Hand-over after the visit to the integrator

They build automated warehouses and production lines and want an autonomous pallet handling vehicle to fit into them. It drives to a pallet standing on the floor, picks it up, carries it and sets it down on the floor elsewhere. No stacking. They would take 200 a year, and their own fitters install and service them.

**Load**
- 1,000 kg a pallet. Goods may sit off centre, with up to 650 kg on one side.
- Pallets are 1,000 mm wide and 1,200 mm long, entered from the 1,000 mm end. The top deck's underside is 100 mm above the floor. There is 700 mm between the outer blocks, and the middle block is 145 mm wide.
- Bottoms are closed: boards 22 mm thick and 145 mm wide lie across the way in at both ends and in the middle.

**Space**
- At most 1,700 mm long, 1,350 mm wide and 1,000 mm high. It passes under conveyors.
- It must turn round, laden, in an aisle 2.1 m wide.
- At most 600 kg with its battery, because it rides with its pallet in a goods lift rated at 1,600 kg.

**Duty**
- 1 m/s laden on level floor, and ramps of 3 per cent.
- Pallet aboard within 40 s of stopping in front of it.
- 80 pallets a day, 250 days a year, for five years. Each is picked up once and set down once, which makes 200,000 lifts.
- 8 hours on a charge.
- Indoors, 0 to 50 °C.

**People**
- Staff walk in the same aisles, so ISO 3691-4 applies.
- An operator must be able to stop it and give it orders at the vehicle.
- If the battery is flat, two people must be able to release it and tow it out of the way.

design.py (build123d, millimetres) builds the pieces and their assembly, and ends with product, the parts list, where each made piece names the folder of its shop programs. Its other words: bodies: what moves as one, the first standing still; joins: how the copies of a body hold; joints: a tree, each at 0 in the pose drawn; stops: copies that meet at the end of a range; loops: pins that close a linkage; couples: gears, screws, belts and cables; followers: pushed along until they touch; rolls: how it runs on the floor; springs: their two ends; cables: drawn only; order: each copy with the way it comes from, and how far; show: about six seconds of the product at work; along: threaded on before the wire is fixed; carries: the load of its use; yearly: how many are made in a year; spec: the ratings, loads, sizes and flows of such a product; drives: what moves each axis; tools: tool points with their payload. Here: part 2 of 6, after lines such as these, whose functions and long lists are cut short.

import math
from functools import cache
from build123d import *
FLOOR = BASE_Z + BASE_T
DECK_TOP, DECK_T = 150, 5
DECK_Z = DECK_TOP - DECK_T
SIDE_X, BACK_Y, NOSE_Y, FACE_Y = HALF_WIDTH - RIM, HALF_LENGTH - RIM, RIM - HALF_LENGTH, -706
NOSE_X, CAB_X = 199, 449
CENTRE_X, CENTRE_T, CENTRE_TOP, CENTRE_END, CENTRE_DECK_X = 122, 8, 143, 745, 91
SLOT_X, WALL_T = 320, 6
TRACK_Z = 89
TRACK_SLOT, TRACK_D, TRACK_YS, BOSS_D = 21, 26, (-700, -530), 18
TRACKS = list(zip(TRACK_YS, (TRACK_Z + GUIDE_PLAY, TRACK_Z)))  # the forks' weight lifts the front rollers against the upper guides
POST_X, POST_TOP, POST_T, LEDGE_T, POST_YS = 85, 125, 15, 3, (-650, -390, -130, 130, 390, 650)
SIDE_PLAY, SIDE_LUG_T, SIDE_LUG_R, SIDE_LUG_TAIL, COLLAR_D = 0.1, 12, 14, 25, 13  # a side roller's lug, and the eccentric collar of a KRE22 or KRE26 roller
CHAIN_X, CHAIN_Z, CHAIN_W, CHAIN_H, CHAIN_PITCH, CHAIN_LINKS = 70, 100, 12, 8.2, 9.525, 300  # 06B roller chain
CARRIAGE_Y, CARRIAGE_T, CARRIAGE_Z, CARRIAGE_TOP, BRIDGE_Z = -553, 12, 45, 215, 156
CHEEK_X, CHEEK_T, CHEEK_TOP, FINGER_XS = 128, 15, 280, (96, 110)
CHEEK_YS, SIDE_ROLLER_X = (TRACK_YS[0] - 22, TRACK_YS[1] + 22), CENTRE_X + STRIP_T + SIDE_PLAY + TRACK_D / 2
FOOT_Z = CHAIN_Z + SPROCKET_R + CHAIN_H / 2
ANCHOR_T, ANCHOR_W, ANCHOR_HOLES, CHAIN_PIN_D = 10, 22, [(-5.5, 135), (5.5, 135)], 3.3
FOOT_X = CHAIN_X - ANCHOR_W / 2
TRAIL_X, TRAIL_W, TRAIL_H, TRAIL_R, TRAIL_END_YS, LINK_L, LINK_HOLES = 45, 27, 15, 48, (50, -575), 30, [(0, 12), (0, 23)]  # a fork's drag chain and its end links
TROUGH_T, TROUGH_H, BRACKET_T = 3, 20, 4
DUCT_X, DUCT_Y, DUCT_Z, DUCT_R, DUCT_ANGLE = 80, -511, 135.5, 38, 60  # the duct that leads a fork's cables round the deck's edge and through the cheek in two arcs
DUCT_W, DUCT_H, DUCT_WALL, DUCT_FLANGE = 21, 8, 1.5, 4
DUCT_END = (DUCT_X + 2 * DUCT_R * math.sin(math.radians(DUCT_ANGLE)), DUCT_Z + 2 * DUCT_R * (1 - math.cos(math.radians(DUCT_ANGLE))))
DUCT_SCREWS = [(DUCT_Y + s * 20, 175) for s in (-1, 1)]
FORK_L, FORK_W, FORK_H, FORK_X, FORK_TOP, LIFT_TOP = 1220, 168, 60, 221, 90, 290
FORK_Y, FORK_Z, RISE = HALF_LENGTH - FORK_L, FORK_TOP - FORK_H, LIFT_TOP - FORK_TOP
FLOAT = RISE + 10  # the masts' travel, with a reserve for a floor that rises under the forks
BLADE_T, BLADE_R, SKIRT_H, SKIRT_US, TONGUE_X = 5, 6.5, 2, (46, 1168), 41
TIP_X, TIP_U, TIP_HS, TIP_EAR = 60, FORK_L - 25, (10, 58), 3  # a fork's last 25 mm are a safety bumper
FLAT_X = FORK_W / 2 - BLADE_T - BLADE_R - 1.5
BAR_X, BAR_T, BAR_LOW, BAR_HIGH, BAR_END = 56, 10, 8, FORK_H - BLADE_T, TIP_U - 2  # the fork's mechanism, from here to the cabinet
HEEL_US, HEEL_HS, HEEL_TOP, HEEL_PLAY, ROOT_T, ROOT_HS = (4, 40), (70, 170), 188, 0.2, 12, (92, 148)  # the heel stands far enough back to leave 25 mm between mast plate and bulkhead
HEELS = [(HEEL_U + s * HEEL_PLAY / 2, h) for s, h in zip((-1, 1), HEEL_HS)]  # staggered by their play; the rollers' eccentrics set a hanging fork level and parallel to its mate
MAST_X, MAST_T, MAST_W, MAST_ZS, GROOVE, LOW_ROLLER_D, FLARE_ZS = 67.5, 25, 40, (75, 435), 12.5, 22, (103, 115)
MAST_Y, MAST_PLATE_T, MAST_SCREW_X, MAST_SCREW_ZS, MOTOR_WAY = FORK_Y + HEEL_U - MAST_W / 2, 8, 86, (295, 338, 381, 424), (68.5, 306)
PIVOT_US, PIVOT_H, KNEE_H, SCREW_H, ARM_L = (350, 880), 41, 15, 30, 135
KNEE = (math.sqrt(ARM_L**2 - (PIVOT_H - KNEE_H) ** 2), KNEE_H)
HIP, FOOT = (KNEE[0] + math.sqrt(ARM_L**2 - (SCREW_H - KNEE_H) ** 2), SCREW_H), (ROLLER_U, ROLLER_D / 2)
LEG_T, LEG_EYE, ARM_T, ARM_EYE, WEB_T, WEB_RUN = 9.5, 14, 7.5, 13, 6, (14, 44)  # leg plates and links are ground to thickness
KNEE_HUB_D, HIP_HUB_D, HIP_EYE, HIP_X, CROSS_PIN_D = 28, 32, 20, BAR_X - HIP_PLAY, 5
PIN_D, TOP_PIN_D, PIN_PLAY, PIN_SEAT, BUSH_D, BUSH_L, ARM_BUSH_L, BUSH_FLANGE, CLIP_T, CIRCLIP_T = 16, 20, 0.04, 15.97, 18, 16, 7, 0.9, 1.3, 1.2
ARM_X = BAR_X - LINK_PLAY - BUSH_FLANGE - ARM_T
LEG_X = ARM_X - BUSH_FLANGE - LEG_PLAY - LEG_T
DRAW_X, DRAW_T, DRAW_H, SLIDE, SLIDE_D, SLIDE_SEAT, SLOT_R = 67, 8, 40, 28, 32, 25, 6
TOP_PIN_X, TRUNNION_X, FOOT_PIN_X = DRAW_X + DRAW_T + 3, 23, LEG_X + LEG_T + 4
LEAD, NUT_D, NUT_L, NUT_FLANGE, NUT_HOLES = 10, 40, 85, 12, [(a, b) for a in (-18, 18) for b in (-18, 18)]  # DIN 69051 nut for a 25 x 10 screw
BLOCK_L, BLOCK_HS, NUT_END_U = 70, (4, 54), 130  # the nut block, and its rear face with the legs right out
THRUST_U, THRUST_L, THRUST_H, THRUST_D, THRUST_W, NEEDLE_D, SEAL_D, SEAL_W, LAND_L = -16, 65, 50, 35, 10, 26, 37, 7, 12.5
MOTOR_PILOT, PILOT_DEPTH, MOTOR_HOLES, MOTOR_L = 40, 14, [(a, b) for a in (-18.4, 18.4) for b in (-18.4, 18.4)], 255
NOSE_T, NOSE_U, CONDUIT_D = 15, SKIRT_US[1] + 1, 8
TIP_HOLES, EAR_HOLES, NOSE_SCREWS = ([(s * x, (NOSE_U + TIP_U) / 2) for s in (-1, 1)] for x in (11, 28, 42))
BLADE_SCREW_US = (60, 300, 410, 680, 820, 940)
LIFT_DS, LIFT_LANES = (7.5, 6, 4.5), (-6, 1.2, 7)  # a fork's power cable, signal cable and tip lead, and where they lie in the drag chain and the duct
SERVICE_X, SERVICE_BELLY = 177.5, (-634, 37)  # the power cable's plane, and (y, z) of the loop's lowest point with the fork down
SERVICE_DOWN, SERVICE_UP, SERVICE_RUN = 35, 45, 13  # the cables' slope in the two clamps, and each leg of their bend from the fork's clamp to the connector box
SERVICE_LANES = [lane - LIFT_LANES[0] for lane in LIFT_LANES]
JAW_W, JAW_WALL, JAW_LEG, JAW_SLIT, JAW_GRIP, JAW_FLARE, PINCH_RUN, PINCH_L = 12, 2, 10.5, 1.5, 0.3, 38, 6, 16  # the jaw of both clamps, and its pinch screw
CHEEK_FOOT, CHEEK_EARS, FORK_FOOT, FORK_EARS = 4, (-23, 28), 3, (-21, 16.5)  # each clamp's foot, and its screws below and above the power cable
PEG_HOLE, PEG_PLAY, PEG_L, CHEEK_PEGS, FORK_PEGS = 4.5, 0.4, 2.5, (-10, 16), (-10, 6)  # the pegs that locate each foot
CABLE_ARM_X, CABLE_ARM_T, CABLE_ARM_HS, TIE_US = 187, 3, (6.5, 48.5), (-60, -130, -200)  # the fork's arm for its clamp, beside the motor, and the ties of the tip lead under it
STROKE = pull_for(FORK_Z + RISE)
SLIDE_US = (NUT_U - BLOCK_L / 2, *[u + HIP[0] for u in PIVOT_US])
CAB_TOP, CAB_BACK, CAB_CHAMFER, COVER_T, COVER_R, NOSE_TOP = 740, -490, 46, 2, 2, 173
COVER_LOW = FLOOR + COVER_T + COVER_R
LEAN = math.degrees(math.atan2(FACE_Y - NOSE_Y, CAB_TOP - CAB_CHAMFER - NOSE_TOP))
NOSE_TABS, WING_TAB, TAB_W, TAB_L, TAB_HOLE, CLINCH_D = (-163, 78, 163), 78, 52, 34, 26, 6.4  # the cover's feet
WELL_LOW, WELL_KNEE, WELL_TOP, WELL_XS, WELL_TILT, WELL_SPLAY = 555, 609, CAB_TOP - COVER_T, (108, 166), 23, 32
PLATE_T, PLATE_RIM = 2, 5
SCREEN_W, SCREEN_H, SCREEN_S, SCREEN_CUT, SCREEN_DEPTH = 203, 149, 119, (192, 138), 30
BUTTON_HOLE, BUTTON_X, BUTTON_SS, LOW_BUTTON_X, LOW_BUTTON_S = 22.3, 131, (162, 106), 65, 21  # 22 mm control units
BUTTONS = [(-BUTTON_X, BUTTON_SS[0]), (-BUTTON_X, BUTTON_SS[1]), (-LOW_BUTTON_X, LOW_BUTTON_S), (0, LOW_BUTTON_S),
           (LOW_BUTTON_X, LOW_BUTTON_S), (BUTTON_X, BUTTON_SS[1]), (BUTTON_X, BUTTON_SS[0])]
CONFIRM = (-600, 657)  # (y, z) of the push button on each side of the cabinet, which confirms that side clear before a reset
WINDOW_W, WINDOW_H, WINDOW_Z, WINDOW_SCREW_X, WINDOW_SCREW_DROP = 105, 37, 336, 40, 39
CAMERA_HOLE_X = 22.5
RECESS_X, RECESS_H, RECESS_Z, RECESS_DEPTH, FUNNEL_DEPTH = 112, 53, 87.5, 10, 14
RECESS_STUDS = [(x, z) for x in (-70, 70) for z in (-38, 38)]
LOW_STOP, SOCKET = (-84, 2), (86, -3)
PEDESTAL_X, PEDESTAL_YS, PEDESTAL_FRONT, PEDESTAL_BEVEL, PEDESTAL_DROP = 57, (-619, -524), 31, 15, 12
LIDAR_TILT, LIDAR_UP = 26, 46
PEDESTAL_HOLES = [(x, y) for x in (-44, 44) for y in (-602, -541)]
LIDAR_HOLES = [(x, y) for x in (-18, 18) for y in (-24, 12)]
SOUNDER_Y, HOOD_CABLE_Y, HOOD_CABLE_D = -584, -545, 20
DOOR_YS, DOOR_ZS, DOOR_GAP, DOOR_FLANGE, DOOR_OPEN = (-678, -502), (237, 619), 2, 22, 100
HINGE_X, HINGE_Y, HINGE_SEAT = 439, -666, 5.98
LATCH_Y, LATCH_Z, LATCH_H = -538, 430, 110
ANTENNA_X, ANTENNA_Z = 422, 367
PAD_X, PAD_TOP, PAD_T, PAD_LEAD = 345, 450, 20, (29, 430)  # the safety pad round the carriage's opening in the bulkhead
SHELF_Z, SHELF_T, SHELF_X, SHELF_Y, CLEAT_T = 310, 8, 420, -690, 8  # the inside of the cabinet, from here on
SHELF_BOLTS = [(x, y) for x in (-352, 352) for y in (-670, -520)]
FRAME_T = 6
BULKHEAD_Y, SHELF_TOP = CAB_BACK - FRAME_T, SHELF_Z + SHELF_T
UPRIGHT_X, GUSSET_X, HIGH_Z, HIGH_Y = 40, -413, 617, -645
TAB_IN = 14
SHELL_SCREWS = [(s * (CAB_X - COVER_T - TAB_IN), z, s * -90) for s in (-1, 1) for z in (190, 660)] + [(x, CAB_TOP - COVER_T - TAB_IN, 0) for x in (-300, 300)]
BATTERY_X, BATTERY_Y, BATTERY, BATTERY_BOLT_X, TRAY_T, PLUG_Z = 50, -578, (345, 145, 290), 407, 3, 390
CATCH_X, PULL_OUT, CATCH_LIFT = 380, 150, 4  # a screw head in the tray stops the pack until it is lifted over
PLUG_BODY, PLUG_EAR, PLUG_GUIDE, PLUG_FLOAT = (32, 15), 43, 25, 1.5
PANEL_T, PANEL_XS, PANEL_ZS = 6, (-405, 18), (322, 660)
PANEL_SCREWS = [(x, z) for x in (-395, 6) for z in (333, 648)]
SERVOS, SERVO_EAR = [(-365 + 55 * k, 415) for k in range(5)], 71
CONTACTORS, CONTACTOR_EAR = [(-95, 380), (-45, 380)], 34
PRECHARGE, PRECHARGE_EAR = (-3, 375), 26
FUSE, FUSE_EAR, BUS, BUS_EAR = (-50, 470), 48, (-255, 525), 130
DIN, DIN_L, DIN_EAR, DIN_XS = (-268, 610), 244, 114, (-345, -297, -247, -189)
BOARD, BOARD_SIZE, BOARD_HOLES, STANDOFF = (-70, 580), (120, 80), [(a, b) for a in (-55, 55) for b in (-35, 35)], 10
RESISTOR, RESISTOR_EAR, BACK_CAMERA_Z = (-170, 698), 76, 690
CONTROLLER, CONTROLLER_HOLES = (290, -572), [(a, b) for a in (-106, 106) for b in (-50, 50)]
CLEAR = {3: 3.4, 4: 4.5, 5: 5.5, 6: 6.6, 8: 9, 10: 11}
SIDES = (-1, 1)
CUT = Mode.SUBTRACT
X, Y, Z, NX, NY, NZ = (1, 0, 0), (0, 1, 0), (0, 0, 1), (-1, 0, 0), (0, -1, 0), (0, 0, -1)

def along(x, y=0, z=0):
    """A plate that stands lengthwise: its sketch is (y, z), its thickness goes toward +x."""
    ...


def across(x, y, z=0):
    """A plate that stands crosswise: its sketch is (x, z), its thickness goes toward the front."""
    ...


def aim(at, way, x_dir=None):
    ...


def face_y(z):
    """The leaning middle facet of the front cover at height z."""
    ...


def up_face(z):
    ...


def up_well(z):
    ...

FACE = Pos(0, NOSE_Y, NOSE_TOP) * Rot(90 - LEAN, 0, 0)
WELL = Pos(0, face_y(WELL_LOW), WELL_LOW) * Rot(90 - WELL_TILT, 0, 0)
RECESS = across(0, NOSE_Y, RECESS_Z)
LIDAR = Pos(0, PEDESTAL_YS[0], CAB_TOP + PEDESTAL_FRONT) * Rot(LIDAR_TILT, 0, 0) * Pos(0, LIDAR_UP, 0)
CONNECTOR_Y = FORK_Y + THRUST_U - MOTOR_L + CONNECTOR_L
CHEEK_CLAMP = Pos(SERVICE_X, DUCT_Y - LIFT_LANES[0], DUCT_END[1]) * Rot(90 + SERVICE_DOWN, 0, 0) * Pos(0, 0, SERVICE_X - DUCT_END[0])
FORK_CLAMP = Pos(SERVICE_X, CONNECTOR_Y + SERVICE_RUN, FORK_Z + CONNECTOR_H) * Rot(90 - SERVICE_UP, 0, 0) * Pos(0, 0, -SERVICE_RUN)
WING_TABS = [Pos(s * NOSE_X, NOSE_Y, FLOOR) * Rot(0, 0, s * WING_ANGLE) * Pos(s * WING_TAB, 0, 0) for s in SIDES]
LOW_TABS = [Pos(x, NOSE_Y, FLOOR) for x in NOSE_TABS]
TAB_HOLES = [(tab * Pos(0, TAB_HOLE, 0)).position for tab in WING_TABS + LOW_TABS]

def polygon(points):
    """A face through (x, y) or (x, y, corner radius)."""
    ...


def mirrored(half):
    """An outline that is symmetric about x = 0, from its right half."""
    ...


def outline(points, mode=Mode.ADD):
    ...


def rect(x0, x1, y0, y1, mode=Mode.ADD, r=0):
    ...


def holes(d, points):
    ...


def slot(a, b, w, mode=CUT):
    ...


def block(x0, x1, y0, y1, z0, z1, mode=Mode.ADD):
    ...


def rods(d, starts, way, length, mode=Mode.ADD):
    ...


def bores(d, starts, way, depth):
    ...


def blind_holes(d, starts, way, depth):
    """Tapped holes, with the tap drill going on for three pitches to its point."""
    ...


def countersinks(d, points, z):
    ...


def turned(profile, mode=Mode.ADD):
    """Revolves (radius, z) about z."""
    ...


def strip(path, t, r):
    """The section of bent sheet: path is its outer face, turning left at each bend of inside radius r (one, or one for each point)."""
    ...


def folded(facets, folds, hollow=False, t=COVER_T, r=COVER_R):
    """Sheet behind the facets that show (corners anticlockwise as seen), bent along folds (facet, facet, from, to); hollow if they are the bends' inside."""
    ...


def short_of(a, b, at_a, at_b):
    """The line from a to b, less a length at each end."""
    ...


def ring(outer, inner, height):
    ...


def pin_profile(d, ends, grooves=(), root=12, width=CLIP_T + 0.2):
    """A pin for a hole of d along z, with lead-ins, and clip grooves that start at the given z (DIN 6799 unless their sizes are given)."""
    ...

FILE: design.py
@cache
def make_carriage_plate():
    """Bridges the centre leg; two fingers reach down past the deck to the chains."""
    (inner, outer), ledge = FINGER_XS, POST_TOP + LEDGE_T + 2
    with BuildPart() as part:
        with BuildSketch():
            outline(mirrored([(inner, BRIDGE_Z, 3), (inner, CENTRE_TOP, 1), (FOOT_X, CENTRE_TOP), (FOOT_X, FOOT_Z, 2), (POST_X - 6, FOOT_Z, 2), (POST_X - 2, ledge, 2), (outer, ledge, 2),
                              (outer, BRIDGE_Z, 2), (CHEEK_X, BRIDGE_Z), (CHEEK_X, CARRIAGE_TOP)]))
            holes(5, [(s * CHAIN_X + a, z) for s in SIDES for a, z in ANCHOR_HOLES])
        extrude(amount=CARRIAGE_T)
    return part.part


@cache
def make_chain_bracket():
    """Welded to the end of the carriage's foot; a drag chain's moving end hangs under it."""
    with BuildPart() as part:
        with BuildSketch():
            rect(TRAIL_X - FOOT_X, FOOT_X - TRAIL_X, 0, LINK_L)
            holes(3, LINK_HOLES)
        extrude(amount=BRACKET_T)
    return part.part


def under_foot(clamp, places):
    """(y, z) of places along a cable clamp's foot."""
    return [tuple((clamp * Pos(0, place)).position)[1:] for place in places]


@cache
def make_carriage_cheek():
    (front, back), plate, notch = CHEEK_YS, MAST_Y - MAST_PLATE_T, MAST_ZS[0] + 7
    way = DUCT_W / 2 + DUCT_WALL + 0.5
    with BuildPart() as part:
        with BuildSketch():
            outline([(front, CARRIAGE_Z), (back, CARRIAGE_Z), (back, notch, 6), (plate, notch), (plate, CHEEK_TOP), (plate - 25, CHEEK_TOP, 10),
                     (CARRIAGE_Y - CARRIAGE_T - 5, CARRIAGE_TOP + 5, 20), (CARRIAGE_Y - 50, DECK_Z, 30), (front, TRACK_Z + 22, 8)])
            holes(BOSS_D, TRACKS)
            rect(DUCT_Y - way, DUCT_Y + way, DUCT_END[1] - 13, DUCT_END[1] + 7, CUT, r=1)
            holes(4, DUCT_SCREWS + under_foot(CHEEK_CLAMP, CHEEK_EARS))
            holes(PEG_HOLE, under_foot(CHEEK_CLAMP, CHEEK_PEGS))
        extrude(amount=CHEEK_T)
    return part.part


@cache
def make_roller_lug():
    """Wraps an end of a cheek, and holds a side roller's eccentric collar."""
    inner, face, outer = CHEEK_X - SIDE_ROLLER_X, CHEEK_X + CHEEK_T - SIDE_ROLLER_X, SIDE_LUG_R
    with BuildPart() as part:
        with BuildSketch():
            outline([(inner, -SIDE_LUG_R), (face, -SIDE_LUG_R), (face, -SIDE_LUG_R - SIDE_LUG_TAIL), (outer, -SIDE_LUG_R - SIDE_LUG_TAIL, 4), (outer, SIDE_LUG_R, 10), (inner, SIDE_LUG_R, 6)])
            holes(COLLAR_D, [(0, 0)])
        extrude(amount=SIDE_LUG_T)
    return part.part


def duct_section(h):
    """The band, h wide, about the duct's two arcs, as (x, z)."""
    def arc(centre, r, start):
        return [Vector(*centre) + Vector(r, 0).rotate(Axis.Z, start + DUCT_ANGLE * f) for f in (0, 0.5, 1)]

    lower, upper = (DUCT_X, DUCT_Z + DUCT_R), (DUCT_END[0], DUCT_END[1] - DUCT_R)
    under, over = ([arc(lower, DUCT_R + s * h / 2, -90), arc(upper, DUCT_R - s * h / 2, 90)] for s in (1, -1))
    ends = [Edge.make_line(a[0], b[0]) for a, b in zip(under, over)]
    return Face(Wire([Edge.make_three_point_arc(*points) for points in under + over] + ends))


@cache
def make_cable_duct():
    """Closed all round, it keeps a fork's three cables off deck and wall, at five diameters' radius."""
    with BuildPart() as part:
        extrude(across(0, DUCT_W / 2 + DUCT_WALL) * duct_section(DUCT_H + 2 * DUCT_WALL), DUCT_W + 2 * DUCT_WALL, dir=NY)
        with BuildSketch(Plane.YZ.offset(CHEEK_X)):
            ears = [(y - DUCT_Y, z) for y, z in DUCT_SCREWS]
            rect(ears[0][0] - 7, ears[1][0] + 7, DUCT_END[1] - 16, DUCT_END[1] + 11, r=4)
            holes(CLEAR[4], ears)
        extrude(amount=-DUCT_FLANGE)
        extrude(across(0, DUCT_W / 2) * duct_section(DUCT_H), DUCT_W, dir=NY, mode=CUT)
    return part.part


JAW_R = LIFT_DS[0] / 2 + JAW_WALL
ROW_ANGLE = math.atan(math.sin(math.radians(SERVICE_DOWN)))  # the cables turn out and down from the duct in one bend, which slants their row
CHEEK_JAW, FORK_JAW = [(Rot(0, 0, -math.degrees(a)), [lane / math.cos(a) for lane in SERVICE_LANES]) for a in (ROW_ANGLE, 0)]


def pinch(slant, row):
    """Where the head of a jaw's pinch screw bears."""
    return slant * aim((-row[-1] - PINCH_RUN, JAW_R, 0), Y)


def cable_jaw(slant, row):
    """A slit jaw that hinges round the power cable. Its bores are narrower than the cables at their waists, and flare both ways at five diameters' radius."""
    end, half, slit = -row[-1] - PINCH_RUN - 4, JAW_W / 2, JAW_SLIT / 2
    flare = JAW_FLARE - math.sqrt(JAW_FLARE**2 - half**2)
    extrude(slant * polygon([(end, -JAW_LEG), (JAW_R, -JAW_LEG, 3), (JAW_R, JAW_R, JAW_R), (end, JAW_R, 1)]), half, dir=Z, both=True)
    extrude(slant * polygon([(end, -slit), (0, -slit), (0, slit), (end, slit)]), half, dir=Z, both=True, mode=CUT)
    for d, x in zip(LIFT_DS, row):
        r = (d - JAW_GRIP) / 2
        wall = Edge.make_three_point_arc((r + flare, -half), (r, 0), (r + flare, half))
        section = Face(Wire([wall, *Wire.make_polygon([wall @ 1, (0, half), (0, -half), wall @ 0], close=False).edges()]))
        add(slant * Pos(-x, 0) * Solid.revolve(Plane.XZ * section, 360, Axis.Z), mode=CUT)
    for d, depth in ((3.2, JAW_R), (2.3, JAW_R + JAW_LEG)):
        add(pinch(slant, row) * Pos(0, 0, -depth) * Solid.make_cylinder(d / 2, depth), mode=CUT)


def pegs(face, places, way):
    r = (PEG_HOLE - PEG_PLAY) / 2
    peg = Solid.revolve(Plane.XZ * polygon([(0, 0), (r, 0), (r, PEG_L - 0.6), (r - 0.6, PEG_L), (0, PEG_L)]), 360, Axis.Z)
    add([aim((face, place, 0), way) * peg for place in places])


@cache
def make_carriage_cable_clamp():
    """Holds the upper end of a fork's service loop; turned end for end, it serves the other side."""
    face, (low, high) = CHEEK_X + CHEEK_T - SERVICE_X, CHEEK_EARS
    with BuildPart() as part:
        with BuildSketch(Plane.YZ.offset(face)):
            rect(low - 6, high + 6, -JAW_W / 2, JAW_W / 2, r=4)
            holes(CLEAR[4], [(ear, 0) for ear in CHEEK_EARS])
        extrude(amount=CHEEK_FOOT)
        with BuildSketch():
            outline([(face, -JAW_LEG), (-2, -JAW_LEG), (face + 10, 5), (face, 5)])
        extrude(amount=JAW_W / 2, both=True)
        cable_jaw(*CHEEK_JAW)
        pegs(face, CHEEK_PEGS, NX)
    return part.part


BOSS_X = CENTRE_X - CENTRE_T - 0.4
BOSS_L = CHEEK_X + CHEEK_T - BOSS_X


@cache
def make_roller_boss():
    """Pressed into the cheek, it reaches through the wall and holds a track roller's whole stud: a fitted bore, then M10 x 1."""
    seat, nose, start = BOSS_D / 2 + 0.015, BOSS_D / 2 - 0.2, BOSS_L - CHEEK_T - 5
    with BuildPart() as part:
        turned([(5, 0), (nose - 0.3, 0), (nose, 0.3), (nose, start - 1), (seat, start), (seat, BOSS_L), (12, BOSS_L), (12, BOSS_L + 2.5), (11.5, BOSS_L + 3), (5, BOSS_L + 3)])
    return part.part


MAST_SCREWS = [(s * FORK_X + e * MAST_SCREW_X, z) for s in SIDES for e in SIDES for z in MAST_SCREW_ZS]


@cache
def make_mast_plate():
    """Carries the four masts; the lift motors rise in its two openings."""
    (way, arch), (low, top) = MOTOR_WAY, MAST_ZS
    edge = FORK_X + MAST_X + MAST_T
    with BuildPart() as part:
        with BuildSketch():
            outline(mirrored([(CHEEK_X, BRIDGE_Z, 3), (CHEEK_X, low), (FORK_X - way, low), (FORK_X - way, arch, 8), (FORK_X + way, arch, 8), (FORK_X + way, low), (edge, low), (edge, top, 5)]))
            rect(-85, 85, CARRIAGE_TOP + 20, top - 60, CUT, r=20)
        extrude(amount=MAST_PLATE_T)
        countersinks(6, MAST_SCREWS, MAST_PLATE_T)
    return part.part


GROOVE_ZS = (FORK_Z + HEEL_HS[0], FORK_Z + HEEL_HS[1] + FLOAT)  # the middles of the groove's round ends


@cache
def make_mast():
    """Its groove fits the upper rollers all the way, so a fork can't yaw. Only its foot fits the smaller, lower rollers: a hanging fork is level, and a standing one pitches with the floor. Its ends are the stops."""
    narrow, wide = LOW_ROLLER_D + HEEL_PLAY, TRACK_D + HEEL_PLAY
    with BuildPart() as part:
        block(-MAST_W / 2, MAST_W / 2, *MAST_ZS, 0, MAST_T)
        with BuildSketch(Plane.XY.offset(MAST_T)):
            outline(mirrored([(narrow / 2, GROOVE_ZS[0]), (narrow / 2, FLARE_ZS[0]), (wide / 2, FLARE_ZS[1]), (wide / 2, GROOVE_ZS[1])]))
            for z, d in zip(GROOVE_ZS, (narrow, wide)):
                with Locations((0, z)):
                    Circle(d / 2)
        extrude(amount=-GROOVE, mode=CUT)
        for s in SIDES:  # tapped in both edges, so that one piece serves both sides of a fork
            blind_holes(6, [(s * MAST_W / 2, z, MAST_X + MAST_T - MAST_SCREW_X) for z in MAST_SCREW_ZS], (-s, 0, 0), 14)
    return part.part


@cache
def make_chain_anchor():
    """The chain is closed in its window, by a long connecting pin through the cross hole; links and pin are not drawn"""
    with BuildPart() as part:
        with BuildSketch():
            rect(-ANCHOR_W / 2, ANCHOR_W / 2, FOOT_Z - CHAIN_H - 6, CENTRE_TOP, r=2)
            rect(-CHAIN_W / 2 - 0.15, CHAIN_W / 2 + 0.15, FOOT_Z - CHAIN_H - 0.4, FOOT_Z + 0.4, CUT)
            holes(CLEAR[5], ANCHOR_HOLES)
        extrude(amount=ANCHOR_T)
        bores(CHAIN_PIN_D, [(-ANCHOR_W / 2, FOOT_Z - CHAIN_H / 2, ANCHOR_T / 2)], X, ANCHOR_W)
    return part.part


# ================================================================ forks
BLADE_SCREWS = [(s * (BAR_X + BAR_T / 2), u) for s in SIDES for u in BLADE_SCREW_US] + NOSE_SCREWS


@cache
def make_fork_blade():
    """A channel over the whole mechanism, with a tongue between the heel's rollers and another over the tip plate."""
    w, (start, end) = FORK_W / 2, SKIRT_US
    with BuildPart() as part:
        extrude(across(0, start) * strip([(w, SKIRT_H), (w, FORK_H), (-w, FORK_H), (-w, SKIRT_H)], BLADE_T, BLADE_R), end - start, dir=Y)
        with BuildSketch(Plane.XY.offset(FORK_H)):
            outline(mirrored([(TONGUE_X, 0, 5), (TONGUE_X, start)]))
            outline(mirrored([(FLAT_X, end), (FLAT_X, TIP_U, 3)]))
        extrude(amount=-BLADE_T)
        with BuildSketch(Plane.YZ):
            outline([(end - 30, SKIRT_H), (end, SKIRT_H), (end, SKIRT_H + 20)])
        extrude(amount=w, both=True, mode=CUT)
        countersinks(5, BLADE_SCREWS, FORK_H)
    return part.part


SLOTS = [(u - STROKE - SLIDE / 2, u + SLIDE / 2) for u in SLIDE_US]
SLOT_H = SLIDE + 0.2


@cache
def make_side_bar():
    """Its heel carries two eccentric rollers for the mast; its three milled slots guide the drawbar, and their ends are the lift's hard stops."""
    (root, heel), ledge = HEEL_US, BAR_HIGH - NOSE_T
    with BuildPart() as part:
        with BuildSketch():
            outline([(THRUST_U, BAR_LOW), (BAR_END - 20, BAR_LOW, 10), (BAR_END, ledge - 10, 5), (BAR_END, ledge), (NOSE_U, ledge), (NOSE_U, BAR_HIGH),
                     (heel, BAR_HIGH, 5), (heel, HEEL_TOP, 12), (root, HEEL_TOP, 12), (root, BAR_HIGH, 5), (THRUST_U, BAR_HIGH)])
            holes(PIN_D, [(u, PIVOT_H) for u in PIVOT_US])
            holes(COLLAR_D, HEELS)
            for ends in SLOTS:
                rect(*ends, SCREW_H - SLOT_H / 2, SCREW_H + SLOT_H / 2, CUT, r=SLOT_R)
        extrude(amount=BAR_T)
        blind_holes(5, [(u, BAR_HIGH, BAR_T / 2) for u in BLADE_SCREW_US], NY, 13)
    return part.part


@cache
def make_root_plate():
    """Ties the two heels together."""
    with BuildPart() as part:
        with BuildSketch():
            rect(-BAR_X, BAR_X, *ROOT_HS)
        extrude(amount=ROOT_T)
    return part.part


@cache
def make_thrust_block():
    """Its milled ends set the side bars' distance. The screw's bearings lie in it in grease, shut in by the gearbox at one end and a lip seal at the other."""
    with BuildPart() as part:
        Box(2 * BAR_X, THRUST_H, THRUST_L, align=(Align.CENTER, Align.CENTER, Align.MIN))
        bores(NEEDLE_D, [(0, 0, 0)], Z, THRUST_L)
        for z, way, mouth, depth in ((THRUST_L, NZ, MOTOR_PILOT, PILOT_DEPTH), (0, Z, SEAL_D, SEAL_W)):
            bores(mouth, [(0, 0, z)], way, depth)
            bores(THRUST_D + 0.3, [(0, 0, z)], way, depth + THRUST_W)
        bores(CLEAR[5], [(a, b, 0) for a, b in MOTOR_HOLES], Z, THRUST_L)
    return part.part


@cache
def make_tip_plate():
    """The fork's nose: its taper leads past a pallet's blocks; it backs the bumper, and shields the sensor under it."""
    with BuildPart() as part:
        with BuildSketch():
            outline(mirrored([(FORK_W / 2, NOSE_U, 2), (FLAT_X, TIP_U, 2)]))
            holes(3, TIP_HOLES)
            holes(5, EAR_HOLES + NOSE_SCREWS)
        extrude(amount=NOSE_T)
    return part.part


@cache
def make_lead_conduit():
    """Takes the lead of the tip's bumper and sensor along the underside of a side bar, inside the skirt."""
    return ring(CONDUIT_D, CONDUIT_D - 2, SKIRT_US[1] - 25 - THRUST_U)


@cache
def make_cable_arm():
    """Reaches forward from the thrust block, between service loop and motor. It carries the fork's cable clamp, and the tip lead goes back along its lower edge."""
    front, (low, high), clamp = CONNECTOR_Y - FORK_Y + 2.5, CABLE_ARM_HS, Pos(0, -FORK_Y, -FORK_Z) * FORK_CLAMP
    with BuildPart() as part:
        with BuildSketch():
            outline([(THRUST_U, low), (THRUST_U, high), (front, high, 10), (front, low, 3)])
            holes(3, under_foot(clamp, FORK_EARS))
            holes(PEG_HOLE, under_foot(clamp, FORK_PEGS))
            holes(4, [(u, low + 6) for u in TIE_US])
        extrude(amount=CABLE_ARM_T)
    return part.part


@cache
def make_fork_cable_clamp():
    """Holds the lower end of a fork's service loop, so that no bending reaches the motor's connector; turned end for end, it serves the other side."""
    face, (low, high) = CABLE_ARM_X - SERVICE_X, FORK_EARS
    with BuildPart() as part:
        with BuildSketch(Plane.YZ.offset(face)):
            rect(low - 4, high + 4, -JAW_W / 2, JAW_W / 2, r=4)
            holes(CLEAR[3], [(ear, 0) for ear in FORK_EARS])
        extrude(amount=-FORK_FOOT)
        block(0, face, -JAW_LEG, -JAW_R, -JAW_W / 2, JAW_W / 2)
        cable_jaw(*FORK_JAW)
        pegs(face, FORK_PEGS, X)
    return part.part


@cache
def make_leg_plate():
    """Folded, as drawn: the roller's eye, a neck that passes under the link's pivot, the knee, and the hip."""
    (foot, axle), low, neck, top = FOOT, KNEE_H - LEG_EYE, PIVOT_H - PIN_D / 2 - 2, SCREW_H + HIP_EYE
    with BuildPart() as part:
        with BuildSketch():
            outline([(foot - LEG_EYE, axle - LEG_EYE + 2, 12), (20, low, 60), (KNEE[0] + 15, low, 60), (HIP[0] + HIP_EYE, SCREW_H - HIP_EYE, 18), (HIP[0] + HIP_EYE, top, 18),
                     (KNEE[0] - 12, top, 60), (55, neck, 60), (-8, neck, 15), (foot + 8, axle + LEG_EYE, 10), (foot - LEG_EYE, axle + LEG_EYE, 12)])
            holes(PIN_D, [FOOT, KNEE])
            holes(HIP_HUB_D + 0.3, [HIP])
        extrude(amount=LEG_T)
    return part.part


def hub_profile(outer, inner, half):
    return [(inner / 2 + 0.5, -half), (outer / 2 - 0.5, -half), (outer / 2, 0.5 - half), (outer / 2, half - 0.5), (outer / 2 - 0.5, half), (inner / 2 + 0.5, half), (inner / 2, half - 0.5), (inner / 2, 0.5 - half)]


KNEE_HUB, HIP_HUB = (KNEE_HUB_D, PIN_D, LEG_X), (HIP_HUB_D, TOP_PIN_D, HIP_X)


@cache
def make_knee_hub():
    """Joins a leg's two plates; a spring pin goes through it and the knee pin."""
    with BuildPart() as part:
        turned(hub_profile(*KNEE_HUB))
        bores(CROSS_PIN_D, [(0, -KNEE_HUB_D / 2, 0)], Y, KNEE_HUB_D)
    return part.part


@cache
def make_hip_hub():
    """Joins a leg's two plates; a set screw makes the top pin turn with it, in the slide blocks."""
    with BuildPart() as part:
        turned(hub_profile(*HIP_HUB))
        bores(6, [(0, 0, 0)], NY, HIP_HUB_D / 2)
    return part.part


@cache
def make_knee_link():
    with BuildPart() as part:
        with BuildSketch():
            slot((0, 0), (ARM_L, 0), 2 * ARM_EYE, Mode.ADD)
            holes(BUSH_D, [(0, 0), (ARM_L, 0)])
        extrude(amount=ARM_T)
    return part.part


@cache
def make_link_web():
    with BuildPart() as part:
        with BuildSketch():
            rect(-ARM_X, ARM_X, *WEB_RUN)
        extrude(amount=WEB_T)
    return part.part


@cache
def make_drawbar():
    """Joins the nut block to both hips, in line with the screw. It is bright-drawn flat bar, whose thickness holds within 0.1 mm."""
    with BuildPart() as part:
        with BuildSketch():
            rect(SLIDE_US[0] - DRAW_H / 2, SLIDE_US[-1] + DRAW_H / 2, -DRAW_H / 2, DRAW_H / 2)
            holes(SLIDE_SEAT, [(u, 0) for u in SLIDE_US])
        extrude(amount=DRAW_T)
    return part.part


SLIDE_L = DRAW_X - BAR_X


def slide_profile():
    bore, head, seat, end = TOP_PIN_D / 2, SLIDE_D / 2, SLIDE_SEAT / 2 + 0.025, SLIDE_L + DRAW_T
    return [(bore + 0.5, 0), (head - 0.5, 0), (head, 0.5), (head, SLIDE_L), (seat, SLIDE_L), (seat, end - 0.4), (seat - 0.4, end), (bore + 0.4, end), (bore, end - 0.4), (bore, 0.5)]


@cache
def make_slide_block():
    """Its square head slides in a side bar's slot; its spigot is pressed into the drawbar, and its bore, in which a pin turns, is then reamed once more."""
    with BuildPart() as part:
        turned(slide_profile())
        Box(SLIDE, SLIDE, 4 * SLIDE_L, mode=Mode.INTERSECT)
    return part.part


@cache
def make_nut_block():
    """The nut's flange pushes on it; it swivels on two trunnions, so that no tilt reaches the nut."""
    with BuildPart() as part:
        block(-HIP_X, HIP_X, *[h - SCREW_H for h in BLOCK_HS], 0, BLOCK_L)
        bores(NUT_D, [(0, 0, 0)], Z, BLOCK_L)
        bores(TOP_PIN_D, [(-HIP_X, 0, BLOCK_L / 2)], X, 2 * HIP_X)
        bores(6, [(s * TRUNNION_SCREW_X, 0, BLOCK_L / 2) for s in SIDES], NY, SCREW_H)
        blind_holes(6, [(a, b, 0) for a, b in NUT_HOLES], Z, 15)
    return part.part


TRUNNION_SCREW_X, CIRCLIP_X, FOOT_CLIP_X = (TRUNNION_X + HIP_X) / 2, DRAW_X + DRAW_T + 0.1, LEG_X + LEG_T + 0.1
CIRCLIP_GROOVE = (TOP_PIN_D - 1, CIRCLIP_T + 0.1)  # DIN 471


@cache
def make_frame_pin():
    """A link's pivot: it slips through both side bars, and the drawbars cover its ends."""
    with BuildPart() as part:
        turned(pin_profile(PIN_D, (0.5 - DRAW_X, DRAW_X - 0.5)))
    return part.part


KNEE_PIN = pin_profile(PIN_D, (-ARM_X - ARM_T, ARM_X + ARM_T))


@cache
def make_knee_pin():
    with BuildPart() as part:
        turned(KNEE_PIN)
        bores(CROSS_PIN_D, [(0, -PIN_D / 2, 0)], Y, PIN_D)
    return part.part


@cache
def make_top_pin():
    with BuildPart() as part:
        turned(pin_profile(TOP_PIN_D, (-TOP_PIN_X, TOP_PIN_X), (-CIRCLIP_X - CIRCLIP_GROOVE[1], CIRCLIP_X), *CIRCLIP_GROOVE))
    return part.part


@cache
def make_trunnion_pin():
    with BuildPart() as part:
        turned(pin_profile(TOP_PIN_D, (TRUNNION_X, TOP_PIN_X), [CIRCLIP_X], *CIRCLIP_GROOVE))
    return part.part


@cache
def make_foot_pin():
    with BuildPart() as part:
        turned(pin_profile(PIN_D, (-FOOT_PIN_X, FOOT_PIN_X), (-FOOT_CLIP_X - CLIP_T - 0.2, FOOT_CLIP_X)))
    return part.part


# ================================================================ cabinet
def tab_facet(tab):
    """A foot that is bent in under the cover, and its fold."""
    corners = [(tab * Pos(x, y, 0)).position for x, y in ((-TAB_W / 2, 0), (-TAB_W / 2, TAB_L), (TAB_W / 2, TAB_L), (TAB_W / 2, 0))]
    return corners, corners[0], corners[3]

def foot_slots(places):
    """Open to the rear, so that the feet slide under the shoulder screws of the base plate."""
    with BuildSketch(Plane.XY.offset(FLOOR)) as slots:
        for p in places:
            slot((p.X, p.Y), (p.X, p.Y + TAB_L), 10, Mode.ADD)
    return slots.sketch


def well_floor(x, z):
    return (WELL * Pos(x, up_well(z), 0)).position


def well_rim(s, z):
    """Where a splayed side of the panel well meets the back of the front cover."""
    y = face_y(z) + COVER_T / math.cos(math.radians(LEAN))
    return Vector(s * (WELL_XS[1] + (well_floor(0, z).Y - y) * math.tan(math.radians(WELL_SPLAY))), y, z)


WELL_RIM = [(WELL_XS[0], WELL_LOW), *[(well_rim(1, z).X, z) for z in (WELL_KNEE, CAB_TOP)]]


@cache
def make_front_cover():
    shoulder = CAB_TOP - CAB_CHAMFER
    half = [(NOSE_X, NOSE_TOP), (CAB_X, shoulder), (CAB_X - CAB_CHAMFER, CAB_TOP), *WELL_RIM[::-1]]
    facets, folds = [[(x, face_y(z), z) for x, z in mirrored(half)]], []
    for s, tab in zip(SIDES, WING_TABS):
        low, high = Vector(s * NOSE_X, NOSE_Y, NOSE_TOP), Vector(s * CAB_X, FACE_Y, shoulder)
        foot, a, b = tab_facet(tab)
        facets += [[(low.X, low.Y, COVER_LOW), (high.X, high.Y, COVER_LOW), high, low][::s], foot]
        folds += [(0, len(facets) - 2, low, high - (high - low).normalized()), (len(facets) - 2, len(facets) - 1, a, b)]
    with BuildPart() as part:
        folded(facets, folds)
        with BuildSketch(Plane(FACE)):
            with Locations((0, up_face(WINDOW_Z))):
                SlotOverall(WINDOW_W, WINDOW_H)
            with Locations(*[(s * WINDOW_SCREW_X, up_face(WINDOW_Z) - WINDOW_SCREW_DROP) for s in SIDES]):
                Circle(3.2 / 2)
        extrude(amount=-COVER_T, mode=CUT)
        extrude(foot_slots(TAB_HOLES[:2]), COVER_T, dir=Z, mode=CUT)
    return part.part


def recess_opening(grow=0):
    x, z = RECESS_X + grow, RECESS_H / 2 + grow
    return mirrored([(x, -z, 1.5 + grow), (x, z, 10 + grow)])


@cache
def make_nose_panel():
    """One blank can't fold to all four facets: this one is welded in and ground flush"""
    w, top = NOSE_X - 0.45, NOSE_TOP - 0.25
    facets, folds = [[(-w, NOSE_Y, COVER_LOW), (w, NOSE_Y, COVER_LOW), (w, NOSE_Y, top), (-w, NOSE_Y, top)]], []
    for tab in LOW_TABS:
        foot, a, b = tab_facet(tab)
        facets.append(foot)
        folds.append((0, len(facets) - 1, a, b))
    with BuildPart() as part:
        folded(facets, folds)
        with BuildSketch(Plane(RECESS)):
            outline(recess_opening())
        extrude(amount=-COVER_T, mode=CUT)
        extrude(foot_slots(TAB_HOLES[2:]), COVER_T, dir=Z, mode=CUT)
    return part.part


HOOD_FRONT = face_y(CAB_TOP) + COVER_T + 0.1


@cache
def make_hood():
    shoulder, low, front = CAB_TOP - CAB_CHAMFER, DECK_TOP - DECK_T, FACE_Y + COVER_T + 0.1
    with BuildPart() as part:
        extrude(across(0, front) * strip(mirrored([(CAB_X, low), (CAB_X, shoulder), (CAB_X - CAB_CHAMFER, CAB_TOP)]), COVER_T, COVER_R), CAB_BACK - front, dir=Y)
        with BuildSketch(Plane.YZ):
            outline([(front, shoulder - 2), (HOOD_FRONT, CAB_TOP - 2), (HOOD_FRONT, CAB_TOP + 1), (front - 1, CAB_TOP + 1)])
        extrude(amount=CAB_X, both=True, mode=CUT)
        with BuildSketch(Plane.XY.offset(CAB_TOP)):
            outline(mirrored([(well_rim(1, WELL_TOP).X, FACE_Y), tuple(well_rim(1, WELL_TOP))[:2], tuple(well_floor(WELL_XS[1], WELL_TOP))[:2]]))
            with Locations(*PEDESTAL_HOLES):
                Circle(CLEAR[5] / 2)
            with Locations((0, HOOD_CABLE_Y)):
                Circle(HOOD_CABLE_D / 2)
            with Locations((0, SOUNDER_Y)):
                Circle(BUTTON_HOLE / 2)
        extrude(amount=-COVER_T, mode=CUT)
        block(CAB_X - COVER_T, CAB_X, *DOOR_YS, *DOOR_ZS, CUT)
        bores(BUTTON_HOLE, [(CAB_X, *CONFIRM)], NX, 2 * CAB_X)
    return part.part


@cache
def make_shell_tab():
    with BuildPart() as part:
        with BuildSketch():
            outline(mirrored([(15, -10, 4), (15, TAB_IN)]))
            holes(5, [(0, 0)])
        extrude(amount=FRAME_T)
    return part.part


@cache
def make_door_lug():
    with BuildPart() as part:
        with BuildSketch():
            outline([(-12, -14, 5), (CAB_X - COVER_T - HINGE_X, -14), (CAB_X - COVER_T - HINGE_X, 14), (-12, 14, 5)])
            holes(HINGE_SEAT, [(0, 0)])
        extrude(amount=FRAME_T)
    return part.part


@cache
def make_door_stop():
    with BuildPart() as part:
        with BuildSketch():
            rect(DOOR_YS[1] - 12, BULKHEAD_Y - 1, DOOR_ZS[0] + 13, DOOR_ZS[0] + 48, r=2)
        extrude(amount=FRAME_T)
    return part.part


@cache
def make_battery_door():
    low, high, front, back, inner = DOOR_ZS[0] + DOOR_GAP, DOOR_ZS[1] - DOOR_GAP, DOOR_YS[0] + DOOR_GAP, DOOR_YS[1] - DOOR_GAP, CAB_X - DOOR_FLANGE
    with BuildPart() as part:
        extrude(across(0, front) * strip([(inner, low), (CAB_X, low), (CAB_X, high), (inner, high)], COVER_T, COVER_R), back - front, dir=Y)
        bores(6.2, [(HINGE_X, HINGE_Y, low)], Z, high - low)
        block(CAB_X - COVER_T, CAB_X, LATCH_Y - 11, LATCH_Y + 11, LATCH_Z - 46, LATCH_Z + 46, CUT)
    return part.part


@cache
def make_panel_well():
    """A tray with two splayed sides and two small gussets; it is welded behind the front cover's opening, and its seams are ground flush."""
    half = [(WELL_XS[0], WELL_LOW + 0.8), (WELL_XS[1], WELL_KNEE), (WELL_XS[1], WELL_TOP)]
    facets, folds = [[well_floor(x, z) for x, z in mirrored(half)]], []
    for s in SIDES:
        low, knee, top = (well_floor(s * x, z) for x, z in half)
        start, end = short_of(low, knee, 18, 2 * COVER_T)
        rim = well_rim(s, WELL_KNEE)
        toe = short_of(low, knee, 8, 0)[0]
        toe += (rim - toe) * ((start - toe).length ** 2 / (rim - toe).dot(start - toe))
        facets += [[knee, rim, well_rim(s, WELL_TOP), top][::s], [start, toe, short_of(toe, rim, 0, 0.4)[1], short_of(low, knee, 0, 0.4)[1]][::s]]
        folds += [(0, len(facets) - 2, *short_of(knee, top, 2 * COVER_T, 1)), (0, len(facets) - 1, start, end)]
    with BuildPart() as part:
        folded(facets, folds, hollow=True)
        with BuildSketch(Plane(WELL)):
            with Locations((0, SCREEN_S)):
                Rectangle(*SCREEN_CUT)
            with Locations(*BUTTONS):
                Circle(BUTTON_HOLE / 2)
        extrude(amount=-COVER_T, mode=CUT)
    return part.part


@cache
def make_control_plate():
    with BuildPart() as part:
        with BuildSketch():
            outline(mirrored([(WELL_XS[0] - 3, PLATE_RIM - 1, 6), (WELL_XS[1] - PLATE_RIM, up_well(WELL_KNEE) + 2, 6), (WELL_XS[1] - PLATE_RIM, up_well(CAB_TOP) - 3, 3)]))
            with Locations((0, SCREEN_S)):
                Rectangle(*SCREEN_CUT, mode=CUT)
            holes(BUTTON_HOLE, BUTTONS)
        extrude(amount=PLATE_T)
    return part.part


SCREEN_SCREWS, CLAMP_BACK = [(-50, 0), (50, 0)], -SCREEN_DEPTH - 1 - COVER_T


@cache
def make_screen_clamp():
    """Its legs bear on the back of the well; its web stands 1 mm off the screen, so that two screws draw the screen in."""
    w, back = SCREEN_CUT[0] / 2 + 8, CLAMP_BACK
    with BuildPart() as part:
        extrude(across(0, -20) * strip([(-w, -COVER_T), (-w, back), (w, back), (w, -COVER_T)], COVER_T, COVER_R), 40, dir=Y)
        bores(CLEAR[4], [(x, y, back) for x, y in SCREEN_SCREWS], Z, COVER_T)
    return part.part


@cache
def make_recess_insert():
    """The low recess: a flat face for a stop button and a socket, with a funnel that leads the charger's plug in."""
    wall, face, end = 3, -RECESS_DEPTH, -RECESS_DEPTH - FUNNEL_DEPTH
    with BuildPart() as part:
        with BuildSketch(Plane.XY.offset(-COVER_T)):
            RectangleRounded(2 * RECESS_X + 20, RECESS_H + 40, 6)
            holes(6, RECESS_STUDS)
        extrude(amount=-wall)
        extrude(Pos(0, 0, -COVER_T) * polygon(recess_opening(wall)), RECESS_DEPTH - COVER_T + wall, dir=NZ)
        for grow, mode in ((wall, Mode.ADD), (0, CUT)):
            mouth, throat = polygon(mirrored([(57 + 2 * grow, -24 - grow), (57 + 2 * grow, 24 + grow)])), polygon(mirrored([(27 + grow, -14 - grow), (27 + grow, 14 + grow)]))
            loft([Pos(0, 0, face) * mouth, Pos(0, 0, end - grow) * throat], mode=mode)
        extrude(polygon(recess_opening()), RECESS_DEPTH, dir=NZ, mode=CUT)
        bores(BUTTON_HOLE + 0.2, [(*at, face) for at in (LOW_STOP, SOCKET)], NZ, wall)
        bores(BUTTON_HOLE + 0.2, [(0, 0, end)], NZ, wall)
    return part.part


@cache
def make_camera_hood():
    depth, wall = 28, 3
    with BuildPart() as part:
        with BuildSketch():
            SlotOverall(WINDOW_W + 2 * wall, WINDOW_H + 2 * wall)
        extrude(amount=-depth - wall)
        with BuildSketch():
            rect(-WINDOW_SCREW_X - 8, WINDOW_SCREW_X + 8, -WINDOW_SCREW_DROP - 8, 0, r=5)
        extrude(amount=-wall)
        ears = [(s * WINDOW_SCREW_X, -WINDOW_SCREW_DROP, 0) for s in SIDES]
        rods(8, ears, NZ, 10)
        bores(2.3, ears, NZ, 10)
        with BuildSketch():
            SlotOverall(WINDOW_W, WINDOW_H)
        extrude(amount=-depth, mode=CUT)
        bores(CLEAR[3], [(s * CAMERA_HOLE_X, 0, -depth) for s in SIDES], NZ, wall)
        bores(12, [(0, 0, -depth)], NZ, wall)
    return part.part


def pedestal_section(y):
    """The right half of the lidar pedestal at y, as (x, z): foot, shoulder, and edge of the sloping top."""
    top = CAB_TOP + PEDESTAL_FRONT + (y - PEDESTAL_YS[0]) * math.tan(math.radians(LIDAR_TILT))
    return [(PEDESTAL_X, CAB_TOP), (PEDESTAL_X, top - PEDESTAL_DROP), (PEDESTAL_X - PEDESTAL_BEVEL, top)]


@cache
def make_pedestal_saddle():
    """The sloping top and the sides; their slots let the sounder be heard."""
    ends = [[Vector(x, y, z) for x, z in mirrored(pedestal_section(y))] for y in (PEDESTAL_YS[0] + COVER_T, PEDESTAL_YS[1] - COVER_T - 0.9)]
    (front, back), lean = ends, math.tan(math.radians(12))
    with BuildPart() as part:
        folded([[front[k], back[k], back[k + 1], front[k + 1]] for k in range(5)], [(k - 1, k, *short_of(front[k], back[k], 1, 1)) for k in range(1, 5)])
        with BuildSketch(Plane.YZ):
            for k in range(6):
                y, rise = PEDESTAL_YS[0] + 25 + 11 * k, 10 + 5 * k
                slot((y, CAB_TOP + 8), (y - rise * lean, CAB_TOP + 8 + rise), 5, Mode.ADD)
        extrude(amount=PEDESTAL_X, both=True, mode=CUT)
        with BuildSketch(Plane(LIDAR)):
            with Locations(*LIDAR_HOLES):
                Circle(CLEAR[3] / 2)
            with Locations((0, 24)):
                Circle(7)
        extrude(amount=-COVER_T, mode=CUT)
    return part.part


@cache
def make_pedestal_base():
    """The floor, with the front and back walls; the lidar's screws are reached through its window."""
    (front, back), w, foot = PEDESTAL_YS, PEDESTAL_X - COVER_T - 0.1, CAB_TOP + COVER_T + COVER_R
    walls = [[(x, y, max(z, foot)) for x, z in mirrored(pedestal_section(y))] for y in PEDESTAL_YS]
    with BuildPart() as part:
        folded([[(-w, front, CAB_TOP), (-w, back, CAB_TOP), (w, back, CAB_TOP), (w, front, CAB_TOP)], walls[0], walls[1][::-1]],
               [(0, k + 1, (-w, y, CAB_TOP), (w, y, CAB_TOP)) for k, y in enumerate(PEDESTAL_YS)])
        with BuildSketch(Plane.XY.offset(CAB_TOP)):
            rect(-28, 28, front + 12, back - 10, r=6)
            with Locations(*PEDESTAL_HOLES):
                Circle(CLINCH_D / 2)
        extrude(amount=COVER_T, mode=CUT)
    return part.part


@cache
def make_battery_shelf():
    with BuildPart() as part:
        with BuildSketch():
            outline(mirrored([(38, -580, 10), (38, SHELF_Y, 3), (SHELF_X - 48, SHELF_Y, 3), (SHELF_X - 48, SHELF_Y + 30, 8), (SHELF_X, SHELF_Y + 30, 3), (SHELF_X, BULKHEAD_Y)]))
            holes(8, SHELF_BOLTS + [(BATTERY_BOLT_X, BATTERY_Y)])
            holes(6, [(CATCH_X, BATTERY_Y)])
        extrude(amount=SHELF_T)
    return part.part


@cache
def make_bulkhead():
    """The cabinet's back; the carriage parks in the opening under the shelf."""
    x, top = CAB_X - COVER_T - 0.5, CAB_TOP - COVER_T - 0.5
    with BuildPart() as part:
        with BuildSketch():
            outline(mirrored([(SLOT_X, SHELF_Z, 5), (SLOT_X, DECK_Z + 1), (x, DECK_Z + 1), (x, top - CAB_CHAMFER + 1), (x - CAB_CHAMFER + 1, top)]))
            holes(6.6, [p[:2] for p in SHELL_SCREWS])
            holes(6, PANEL_SCREWS)
            holes(4, [(RESISTOR[0] + s * RESISTOR_EAR, RESISTOR[1]) for s in SIDES])
            holes(8, [PAD_LEAD])
            holes(CLEAR[3], [(s * CAMERA_HOLE_X, BACK_CAMERA_Z) for s in SIDES])
            holes(14, [(0, BACK_CAMERA_Z)])
            holes(12, [(s * ANTENNA_X, ANTENNA_Z) for s in SIDES])
        extrude(amount=FRAME_T)
    return part.part


@cache
def make_upright():
    with BuildPart() as part:
        with BuildSketch():
            rect(HIGH_Y, BULKHEAD_Y, SHELF_TOP, HIGH_Z)
            with Locations((BATTERY_Y, PLUG_Z)):
                RectangleRounded(*[2 * (half + PLUG_FLOAT + 0.5) for half in PLUG_BODY], 2, mode=CUT)
            holes(5, [(BATTERY_Y + s * PLUG_EAR, PLUG_Z) for s in SIDES])
            holes(80, [(BATTERY_Y + 10, 520)])
        extrude(amount=FRAME_T)
    return part.part


@cache
def make_gusset():
    with BuildPart() as part:
        with BuildSketch():
            outline([(HIGH_Y + 15, SHELF_TOP), (BULKHEAD_Y, SHELF_TOP), (BULKHEAD_Y, SHELF_TOP + 110), (BULKHEAD_Y - 15, SHELF_TOP + 110), (HIGH_Y + 15, SHELF_TOP + 15)])
        extrude(amount=FRAME_T)
    return part.part


@cache
def make_controller_shelf():
    with BuildPart() as part:
        with BuildSketch():
            outline([(UPRIGHT_X - 8, HIGH_Y, 3), (SHELF_X, HIGH_Y, 10), (SHELF_X, BULKHEAD_Y), (UPRIGHT_X - 8, BULKHEAD_Y)])
            holes(5, [(CONTROLLER[0] + a, CONTROLLER[1] + b) for a, b in CONTROLLER_HOLES])
        extrude(amount=FRAME_T)
    return part.part


@cache
def make_battery_tray():
    w = BATTERY[1] / 2 + 0.5 + TRAY_T
    with BuildPart() as part:
        extrude(along(BATTERY_X + 8) * strip([(-w, 35), (-w, 0), (w, 0), (w, 35)], TRAY_T, TRAY_T), SHELF_X - BATTERY_X - 8, dir=X)
        bores(CLEAR[8] + 1, [(BATTERY_BOLT_X, 0, 0)], Z, TRAY_T)
        bores(CLEAR[6], [(CATCH_X, 0, 0)], Z, TRAY_T)
        bores(20, [(SHELF_BOLTS[-1][0], SHELF_BOLTS[-1][1] - BATTERY_Y - 4, 0)], Z, TRAY_T)
    return part.part


GEAR_SCREWS = ([(x, z + s * SERVO_EAR) for x, z in SERVOS for s in SIDES] + [(x, z + s * CONTACTOR_EAR) for x, z in CONTACTORS for s in SIDES]
               + [(PRECHARGE[0], PRECHARGE[1] + s * PRECHARGE_EAR) for s in SIDES]
               + [(at[0] + s * ear, at[1]) for at, ear in ((FUSE, FUSE_EAR), (BUS, BUS_EAR), (DIN, DIN_EAR)) for s in SIDES])
BOARD_POSTS = [(BOARD[0] + a, BOARD[1] + b) for a, b in BOARD_HOLES]


@cache
def make_electrical_panel():
    """Carries the power gear, and spreads the drives' heat into the bulkhead."""
    with BuildPart() as part:
        with BuildSketch():
            rect(*PANEL_XS, *PANEL_ZS, r=5)
            holes(CLEAR[6], PANEL_SCREWS)
            holes(4, GEAR_SCREWS)
            holes(3, BOARD_POSTS)
        extrude(amount=PANEL_T)
    return part.part


@cache
def make_distribution_board():
    with BuildPart() as part:
        with BuildSketch():
            Rectangle(*BOARD_SIZE)
            holes(3.2, BOARD_HOLES)
        extrude(amount=1.6)
    return part.part


# ================================================================ standard parts
KEY_AF = {3: 2.5, 4: 3, 5: 4, 6: 5, 8: 6, 10: 8}


def shank(d, length):
    return [(0, -length), (d / 2 - 0.5, -length), (d / 2, 0.5 - length)]


def socket(af, top, depth):
    extrude(Pos(0, 0, top) * polygon([(af / math.sqrt(3) * math.cos(k * math.pi / 3), af / math.sqrt(3) * math.sin(k * math.pi / 3)) for k in range(6)]), depth, dir=NZ, mode=CUT)


@cache
def make_cap_screw(d, length):
    r = {3: 5.5, 4: 7, 5: 8.5, 6: 10, 8: 13, 10: 16}[d] / 2
    with BuildPart() as part:
        turned(shank(d, length) + [(d / 2, 0), (r, 0), (r, 0.9 * d), (r - 0.1 * d, d), (0, d)])
        socket(KEY_AF[d], d, 0.55 * d)
    return part.part


@cache
def make_button_screw(d, length):
    r, k = 0.95 * d, 0.55 * d
    with BuildPart() as part:
        turned(shank(d, length) + [(d / 2, 0), (r, 0), (r, 0.15 * k), (0.75 * r, 0.7 * k), (0.42 * r, k), (0, k)])
        socket(KEY_AF[d - 1], k, 0.6 * k)
    return part.part


@cache
def make_countersunk_screw(d, length):
    with BuildPart() as part:
        turned(shank(d, length) + [(d / 2, -0.62 * d), (1.12 * d, 0), (0, 0)])
        socket(KEY_AF[d] - 1, 0, 0.4 * d)
    return part.part


@cache
def make_tapping_screw(length=9.5):
    with BuildPart() as part:
        turned([(0, -length), (0.3, -length), (1.45, 2.3 - length), (1.45, 0), (2.75, 0), (2.75, 1.4), (1.8, 2.4), (0, 2.4)])
        block(-1.4, 1.4, -0.3, 0.3, 1.2, 2.4, CUT)
        block(-0.3, 0.3, -1.4, 1.4, 1.2, 2.4, CUT)
    return part.part


@cache
def make_set_screw(d, length):
    with BuildPart() as part:
        turned(shank(d, length) + [(d / 2, 0), (0, 0)])
        socket(d / 2, 0, length / 2.5)
    return part.part


@cache
def make_dowel(d, length):
    with BuildPart() as part:
        turned([(0, 0), (d / 2 - 0.5, 0), (d / 2, 0.5), (d / 2, length - 0.5), (d / 2 - 0.5, length), (0, length)])
    return part.part


@cache
def make_nut(d, af, height):
    with BuildPart() as part:
        with BuildSketch():
            RegularPolygon(af / 2, 6, major_radius=False)
            holes(d, [(0, 0)])
        extrude(amount=height)
    return part.part


@cache
def make_tension_screw():
    with BuildPart() as part:
        with BuildSketch():
            RegularPolygon(6.5, 6, major_radius=False)
        extrude(amount=5.3)
        turned(shank(8, 65) + [(4, 0), (0, 0)])
    return part.part


@cache
def make_stud_nut():
    with BuildPart() as part:
        with BuildSketch():
            RegularPolygon(3.5, 6, major_radius=False)
            holes(4, [(0, 0)])
        extrude(amount=3.2)
        turned([(2, 3.2), (3.3, 3.2), (2.8, 5), (2, 5)])
    return part.part


@cache
def make_weld_stud():
    with BuildPart() as part:
        turned([(0, 0), (2.75, 0), (2.75, 0.8), (2, 0.8), (2, 9.5), (1.55, 10), (0, 10)])
    return part.part


@cache
def make_clinch_nut():
    with BuildPart() as part:
        turned([(2.5, -0.9), (3.2, -0.9), (3.2, 0), (4.35, 0), (4.35, 2), (2.5, 2)])
    return part.part


@cache
def make_ring(outer, inner, height):
    return ring(outer, inner, height)


@cache
def make_needle_bearing():
    """A drawn cup is over size until it is pressed in."""
    return ring(NEEDLE_D + 0.04, 20.04, 20)


@cache
def make_seal_land():
    """A needle bearing's inner ring, pressed onto the screw's journal: the seal runs on it, and not on the ball thread."""
    return ring(25, 19.98, LAND_L)


@cache
def make_cross_pin():
    """ISO 8752; its slit is drawn shut"""
    r, end = CROSS_PIN_D / 2 + 0.02, KNEE_HUB_D / 2 - 1
    with BuildPart() as part:
        turned([(1.5, -end), (r - 0.3, -end), (r, 1 - end), (r, end - 1), (r - 0.3, end), (1.5, end)])
    return part.part
